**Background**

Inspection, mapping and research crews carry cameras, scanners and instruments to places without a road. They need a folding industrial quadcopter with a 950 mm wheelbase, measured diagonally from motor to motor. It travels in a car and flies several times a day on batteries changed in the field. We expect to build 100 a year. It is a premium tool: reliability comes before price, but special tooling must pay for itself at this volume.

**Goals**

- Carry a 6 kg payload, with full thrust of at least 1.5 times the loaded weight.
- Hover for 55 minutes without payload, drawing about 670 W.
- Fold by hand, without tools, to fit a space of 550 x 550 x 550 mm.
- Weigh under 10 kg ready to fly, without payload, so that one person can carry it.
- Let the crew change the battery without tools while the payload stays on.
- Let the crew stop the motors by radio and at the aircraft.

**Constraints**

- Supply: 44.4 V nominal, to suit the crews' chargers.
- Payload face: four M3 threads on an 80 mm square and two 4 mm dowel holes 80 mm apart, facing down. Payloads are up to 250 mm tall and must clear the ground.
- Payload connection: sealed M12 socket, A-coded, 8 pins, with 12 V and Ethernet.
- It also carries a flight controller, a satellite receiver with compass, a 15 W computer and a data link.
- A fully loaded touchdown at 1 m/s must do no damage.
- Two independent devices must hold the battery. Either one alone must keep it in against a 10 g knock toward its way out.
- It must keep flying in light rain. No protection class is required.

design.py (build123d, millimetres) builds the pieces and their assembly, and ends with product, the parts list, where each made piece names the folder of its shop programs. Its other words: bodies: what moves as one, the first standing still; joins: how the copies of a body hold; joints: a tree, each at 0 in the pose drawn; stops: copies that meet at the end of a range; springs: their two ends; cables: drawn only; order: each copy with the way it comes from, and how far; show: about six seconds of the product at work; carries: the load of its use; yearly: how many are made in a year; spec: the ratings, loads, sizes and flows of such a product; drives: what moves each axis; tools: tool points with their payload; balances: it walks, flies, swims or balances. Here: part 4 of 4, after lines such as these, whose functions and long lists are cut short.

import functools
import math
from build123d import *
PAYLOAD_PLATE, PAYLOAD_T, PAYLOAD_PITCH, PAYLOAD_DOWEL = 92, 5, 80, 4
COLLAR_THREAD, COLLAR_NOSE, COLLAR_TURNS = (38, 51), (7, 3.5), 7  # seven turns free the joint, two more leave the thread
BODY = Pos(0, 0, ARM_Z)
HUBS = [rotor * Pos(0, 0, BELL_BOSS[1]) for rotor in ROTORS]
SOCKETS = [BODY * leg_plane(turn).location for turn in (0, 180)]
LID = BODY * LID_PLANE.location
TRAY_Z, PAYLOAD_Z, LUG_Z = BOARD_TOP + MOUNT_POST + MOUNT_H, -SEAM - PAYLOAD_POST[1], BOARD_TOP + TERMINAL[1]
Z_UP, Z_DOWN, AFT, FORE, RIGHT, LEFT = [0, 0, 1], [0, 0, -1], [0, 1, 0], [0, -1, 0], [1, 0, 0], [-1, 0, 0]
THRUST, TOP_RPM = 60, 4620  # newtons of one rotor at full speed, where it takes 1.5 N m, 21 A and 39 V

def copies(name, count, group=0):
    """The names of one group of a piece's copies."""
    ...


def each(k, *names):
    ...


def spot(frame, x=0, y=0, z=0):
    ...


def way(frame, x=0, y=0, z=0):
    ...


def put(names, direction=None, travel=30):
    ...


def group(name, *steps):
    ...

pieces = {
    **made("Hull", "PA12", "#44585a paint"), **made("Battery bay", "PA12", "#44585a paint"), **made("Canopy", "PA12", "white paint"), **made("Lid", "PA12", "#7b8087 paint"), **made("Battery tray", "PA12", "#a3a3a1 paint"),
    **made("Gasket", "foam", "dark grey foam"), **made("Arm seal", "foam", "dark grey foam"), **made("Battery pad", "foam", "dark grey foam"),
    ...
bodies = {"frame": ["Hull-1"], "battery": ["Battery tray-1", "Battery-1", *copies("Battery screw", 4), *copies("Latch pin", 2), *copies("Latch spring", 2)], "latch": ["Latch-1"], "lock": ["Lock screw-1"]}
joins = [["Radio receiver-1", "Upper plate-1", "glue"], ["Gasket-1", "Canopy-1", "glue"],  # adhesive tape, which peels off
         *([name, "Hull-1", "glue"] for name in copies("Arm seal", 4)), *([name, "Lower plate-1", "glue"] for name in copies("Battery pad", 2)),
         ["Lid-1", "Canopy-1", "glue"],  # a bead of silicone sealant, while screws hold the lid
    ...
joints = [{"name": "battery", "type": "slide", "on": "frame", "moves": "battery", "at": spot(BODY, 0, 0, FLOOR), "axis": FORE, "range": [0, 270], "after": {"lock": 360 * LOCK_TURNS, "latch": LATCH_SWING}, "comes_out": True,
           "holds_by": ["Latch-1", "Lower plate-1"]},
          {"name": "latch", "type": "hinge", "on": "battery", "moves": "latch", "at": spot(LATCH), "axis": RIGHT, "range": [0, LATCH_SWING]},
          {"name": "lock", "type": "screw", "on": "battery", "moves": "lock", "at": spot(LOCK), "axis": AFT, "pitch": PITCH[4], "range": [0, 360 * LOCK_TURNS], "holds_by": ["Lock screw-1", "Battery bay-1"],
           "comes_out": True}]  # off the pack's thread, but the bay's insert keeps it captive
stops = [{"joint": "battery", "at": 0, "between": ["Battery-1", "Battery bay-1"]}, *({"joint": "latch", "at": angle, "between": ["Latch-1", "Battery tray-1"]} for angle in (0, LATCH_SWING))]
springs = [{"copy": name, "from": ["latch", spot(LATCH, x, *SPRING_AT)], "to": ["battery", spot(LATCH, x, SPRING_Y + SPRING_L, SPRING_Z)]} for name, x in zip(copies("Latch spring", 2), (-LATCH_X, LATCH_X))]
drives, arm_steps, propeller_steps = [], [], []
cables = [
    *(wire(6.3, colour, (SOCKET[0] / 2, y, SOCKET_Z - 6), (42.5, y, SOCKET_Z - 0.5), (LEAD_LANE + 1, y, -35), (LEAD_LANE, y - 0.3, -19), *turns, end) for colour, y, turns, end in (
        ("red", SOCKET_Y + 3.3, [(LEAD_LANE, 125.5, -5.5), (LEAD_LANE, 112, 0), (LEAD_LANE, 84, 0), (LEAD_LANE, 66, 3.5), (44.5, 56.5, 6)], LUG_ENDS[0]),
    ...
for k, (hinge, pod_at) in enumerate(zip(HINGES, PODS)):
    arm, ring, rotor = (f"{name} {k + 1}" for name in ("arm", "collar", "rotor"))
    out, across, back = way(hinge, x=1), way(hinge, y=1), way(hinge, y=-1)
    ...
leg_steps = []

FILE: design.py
for k, socket_at in enumerate(SOCKETS):
    halves, feet, tube, skid_tube = copies("Tee half", 2, k), copies("Foot", 2, k), f"Leg tube-{k + 1}", f"Skid tube-{k + 1}"
    down, outer_side, inner_side = way(socket_at, z=-1), way(socket_at, x=1), way(socket_at, x=-1)
    joins += [[f"Leg socket-{k + 1}", tube, "clamp"], [f"Leg pin-{k + 1}", f"Leg socket-{k + 1}", "press"], *([half, tube, "glue"] for half in halves), *([name, skid_tube, "press"] for name in feet)]
    leg_steps += [put(f"Leg socket-{k + 1}", down, 60), put(copies("Leg socket screw", 4, k), Z_UP, 55),
                  group(f"leg {k + 1}", put(halves[1]), put(skid_tube, outer_side), put(tube, outer_side), put(halves[0], outer_side), put([*copies("Tee nut", 2, k), *each(k, "Skid nut", "Tee bolt nut")], inner_side, 20),
                        put([*copies("Tee screw", 2, k), *each(k, "Skid screw", "Tee bolt")], outer_side, 45), put(feet[0], way(socket_at, y=1), 45), put(feet[1], way(socket_at, y=-1), 45)),
                  put(f"@leg {k + 1}", down, 50), put(f"Leg pin-{k + 1}", FORE, 36), put(f"Leg screw-{k + 1}", way(socket_at, y=1), 20)]

under_lid = way(LID, z=-1)
order = [
    put("Hull-1"),
    put(copies("Fan insert", 4), FORE, 15), put("Fan-1") | {"path": [[0, -12, 0], [0, 0, 40]]}, put(copies("Fan screw", 4), FORE, 20), put("Safety button-1", FORE, 20), put("Button nut-1", AFT, 15),
    put(copies("Arm seal", 4), Z_UP, 45), put(copies("Aerial", 2), Z_DOWN), put(copies("Aerial nut", 2), Z_UP, 55), put("Payload socket-1", Z_DOWN), put("Payload socket nut-1", Z_UP, 55),
    group("lower deck", put("Lower plate-1"), put(copies("Bay nut", 8), Z_UP), put(copies("Unit nut", 8), Z_DOWN), put(copies("Hinge base", 4), Z_UP), put(copies("Lower plate screw", 16), Z_DOWN),
          put(copies("Board post", 4), Z_UP), put(copies("Board post screw", 4), Z_DOWN), put(copies("Battery pad", 2), Z_DOWN)),
    put("@lower deck", Z_UP, 50), put("Power switch-1", AFT), put("Switch nut-1", FORE, 22), put(copies("Payload post", 4), Z_DOWN), put(copies("Payload post screw", 4), Z_UP, 50),
    group("bay", put("Battery bay-1"), put("Battery socket-1", Z_UP), put(copies("Battery socket screw", 2), AFT), put("Lock insert-1", AFT, 15)),
    put("@bay", Z_DOWN, 60), put(copies("Bay screw", 8), Z_DOWN, 65), put("Payload plate-1", Z_DOWN), put(copies("Payload plate screw", 4), Z_DOWN), put(copies("Leg rib", 4), Z_UP, 45),
    group("upper deck", put("Upper plate-1"), put(copies("Receiver tray nut", 4), Z_DOWN), put("Radio receiver-1", Z_UP), put(copies("Canopy post", 6)[4:], Z_UP), put(copies("Canopy post screw", 2), Z_DOWN)),
    put("@upper deck", Z_UP), put(copies("Upper plate screw", 16), Z_UP), put(copies("Hull corner screw", 4) + copies("Hull side screw", 4), Z_DOWN, 65), put(copies("Canopy post", 4) + copies("Hull nut", 4), Z_UP),
    put(["Computer-1", "Data link-1"], Z_UP, 50), put(copies("Unit screw", 8), Z_UP, 55),
    group("satellite receiver", put("Receiver tray-1"), put("Satellite receiver-1", Z_UP), put(copies("Satellite receiver screw", 4), Z_DOWN)),
    put("@satellite receiver", Z_UP), put(copies("Receiver tray screw", 4), Z_UP),
    group("power", put("Power board-1"), put(copies("Battery terminal", 2), Z_UP)),
    put("@power", Z_UP, 60), put(copies("Battery lug", 2)) | {"path": [[0, -5, 0.5], [0, 0, 40]]}, put(copies("Terminal screw", 2), Z_UP), put(copies("Mount post", 4), Z_UP, 60),
    *leg_steps, *arm_steps,
    # The arms' loops are laid and their eight plugs mated through the upper plate's open window; only then does the controller go over it
    put(copies("Rubber mount", 4), Z_UP),
    group("controller", put("Controller tray-1"), put("Flight controller-1", Z_UP), put(copies("Flight controller screw", 4), Z_DOWN)),
    put("@controller", Z_UP), put(copies("Mount screw", 4), Z_UP),
    group("lid", put("Lid-1"), put(copies("Lid insert", 4), under_lid, 15)),
    group("top", put("Canopy-1"), put("@lid", way(LID, z=1)), put(copies("Lid screw", 4), under_lid, 45), put("Gasket-1", Z_DOWN)),
    put("@top", Z_UP, 40), put(copies("Canopy screw", 6), Z_UP),
    group("front", put("Battery tray-1"), put("Latch-1", Z_UP, 35), put("Latch pin-1", LEFT, 25), put("Latch pin-2", RIGHT, 25), put(copies("Latch spring", 2), AFT, 25)),
    group("drawer", put("Battery-1"), put("@front", FORE), put(copies("Battery screw", 2), LEFT, 15), put(copies("Battery screw", 2, 1), RIGHT, 15)),
    put("@drawer", FORE, 295), put("Lock screw-1", AFT),
    *propeller_steps,
]

ARMS = range(1, 5)
product = {
    "name": "Folding industrial quadcopter, 950 mm wheelbase",
    "yearly": 100,
    "pieces": pieces, "bodies": bodies, "joins": joins, "joints": joints, "stops": stops, "springs": springs, "drives": drives, "cables": cables, "order": order,
    "balances": True,
    "tools": [{"on": "Payload plate-1", "at": spot(BODY, z=PAYLOAD_Z - PAYLOAD_T), "payload_kg": 6}],
    "carries": [{"on": ["Payload plate-1"], "newtons": 59}],
    "show": [{"move": {f"rotor {k}": 1800 for k in ARMS}, "seconds": 2.5, "steady": True},
             {"move": {**{f"blade {j + 1}": 90 - 180 * (j % 2) for j in range(8)}, **{f"collar {k}": 360 * COLLAR_TURNS for k in ARMS}}, "seconds": 1},
             {"move": {f"fold {k}": 90 for k in ARMS}, "seconds": 1.2},
             {"move": {f"fold {k}": 0 for k in ARMS}, "seconds": 1},
             {"move": {**{f"blade {j + 1}": 0 for j in range(8)}, **{f"collar {k}": 0 for k in ARMS}}, "seconds": 0.8}],
    "spec": {"grams": 7600,
             "volts": 44.4, "watts": 670, "run_hours": 0.92,  # hovering without payload
             "loads": [{"on": f"Hub-{k + 1}", "newtons": THRUST, "way": Z_UP, "at": spot(HUBS[k])} for k in range(4)]},
}
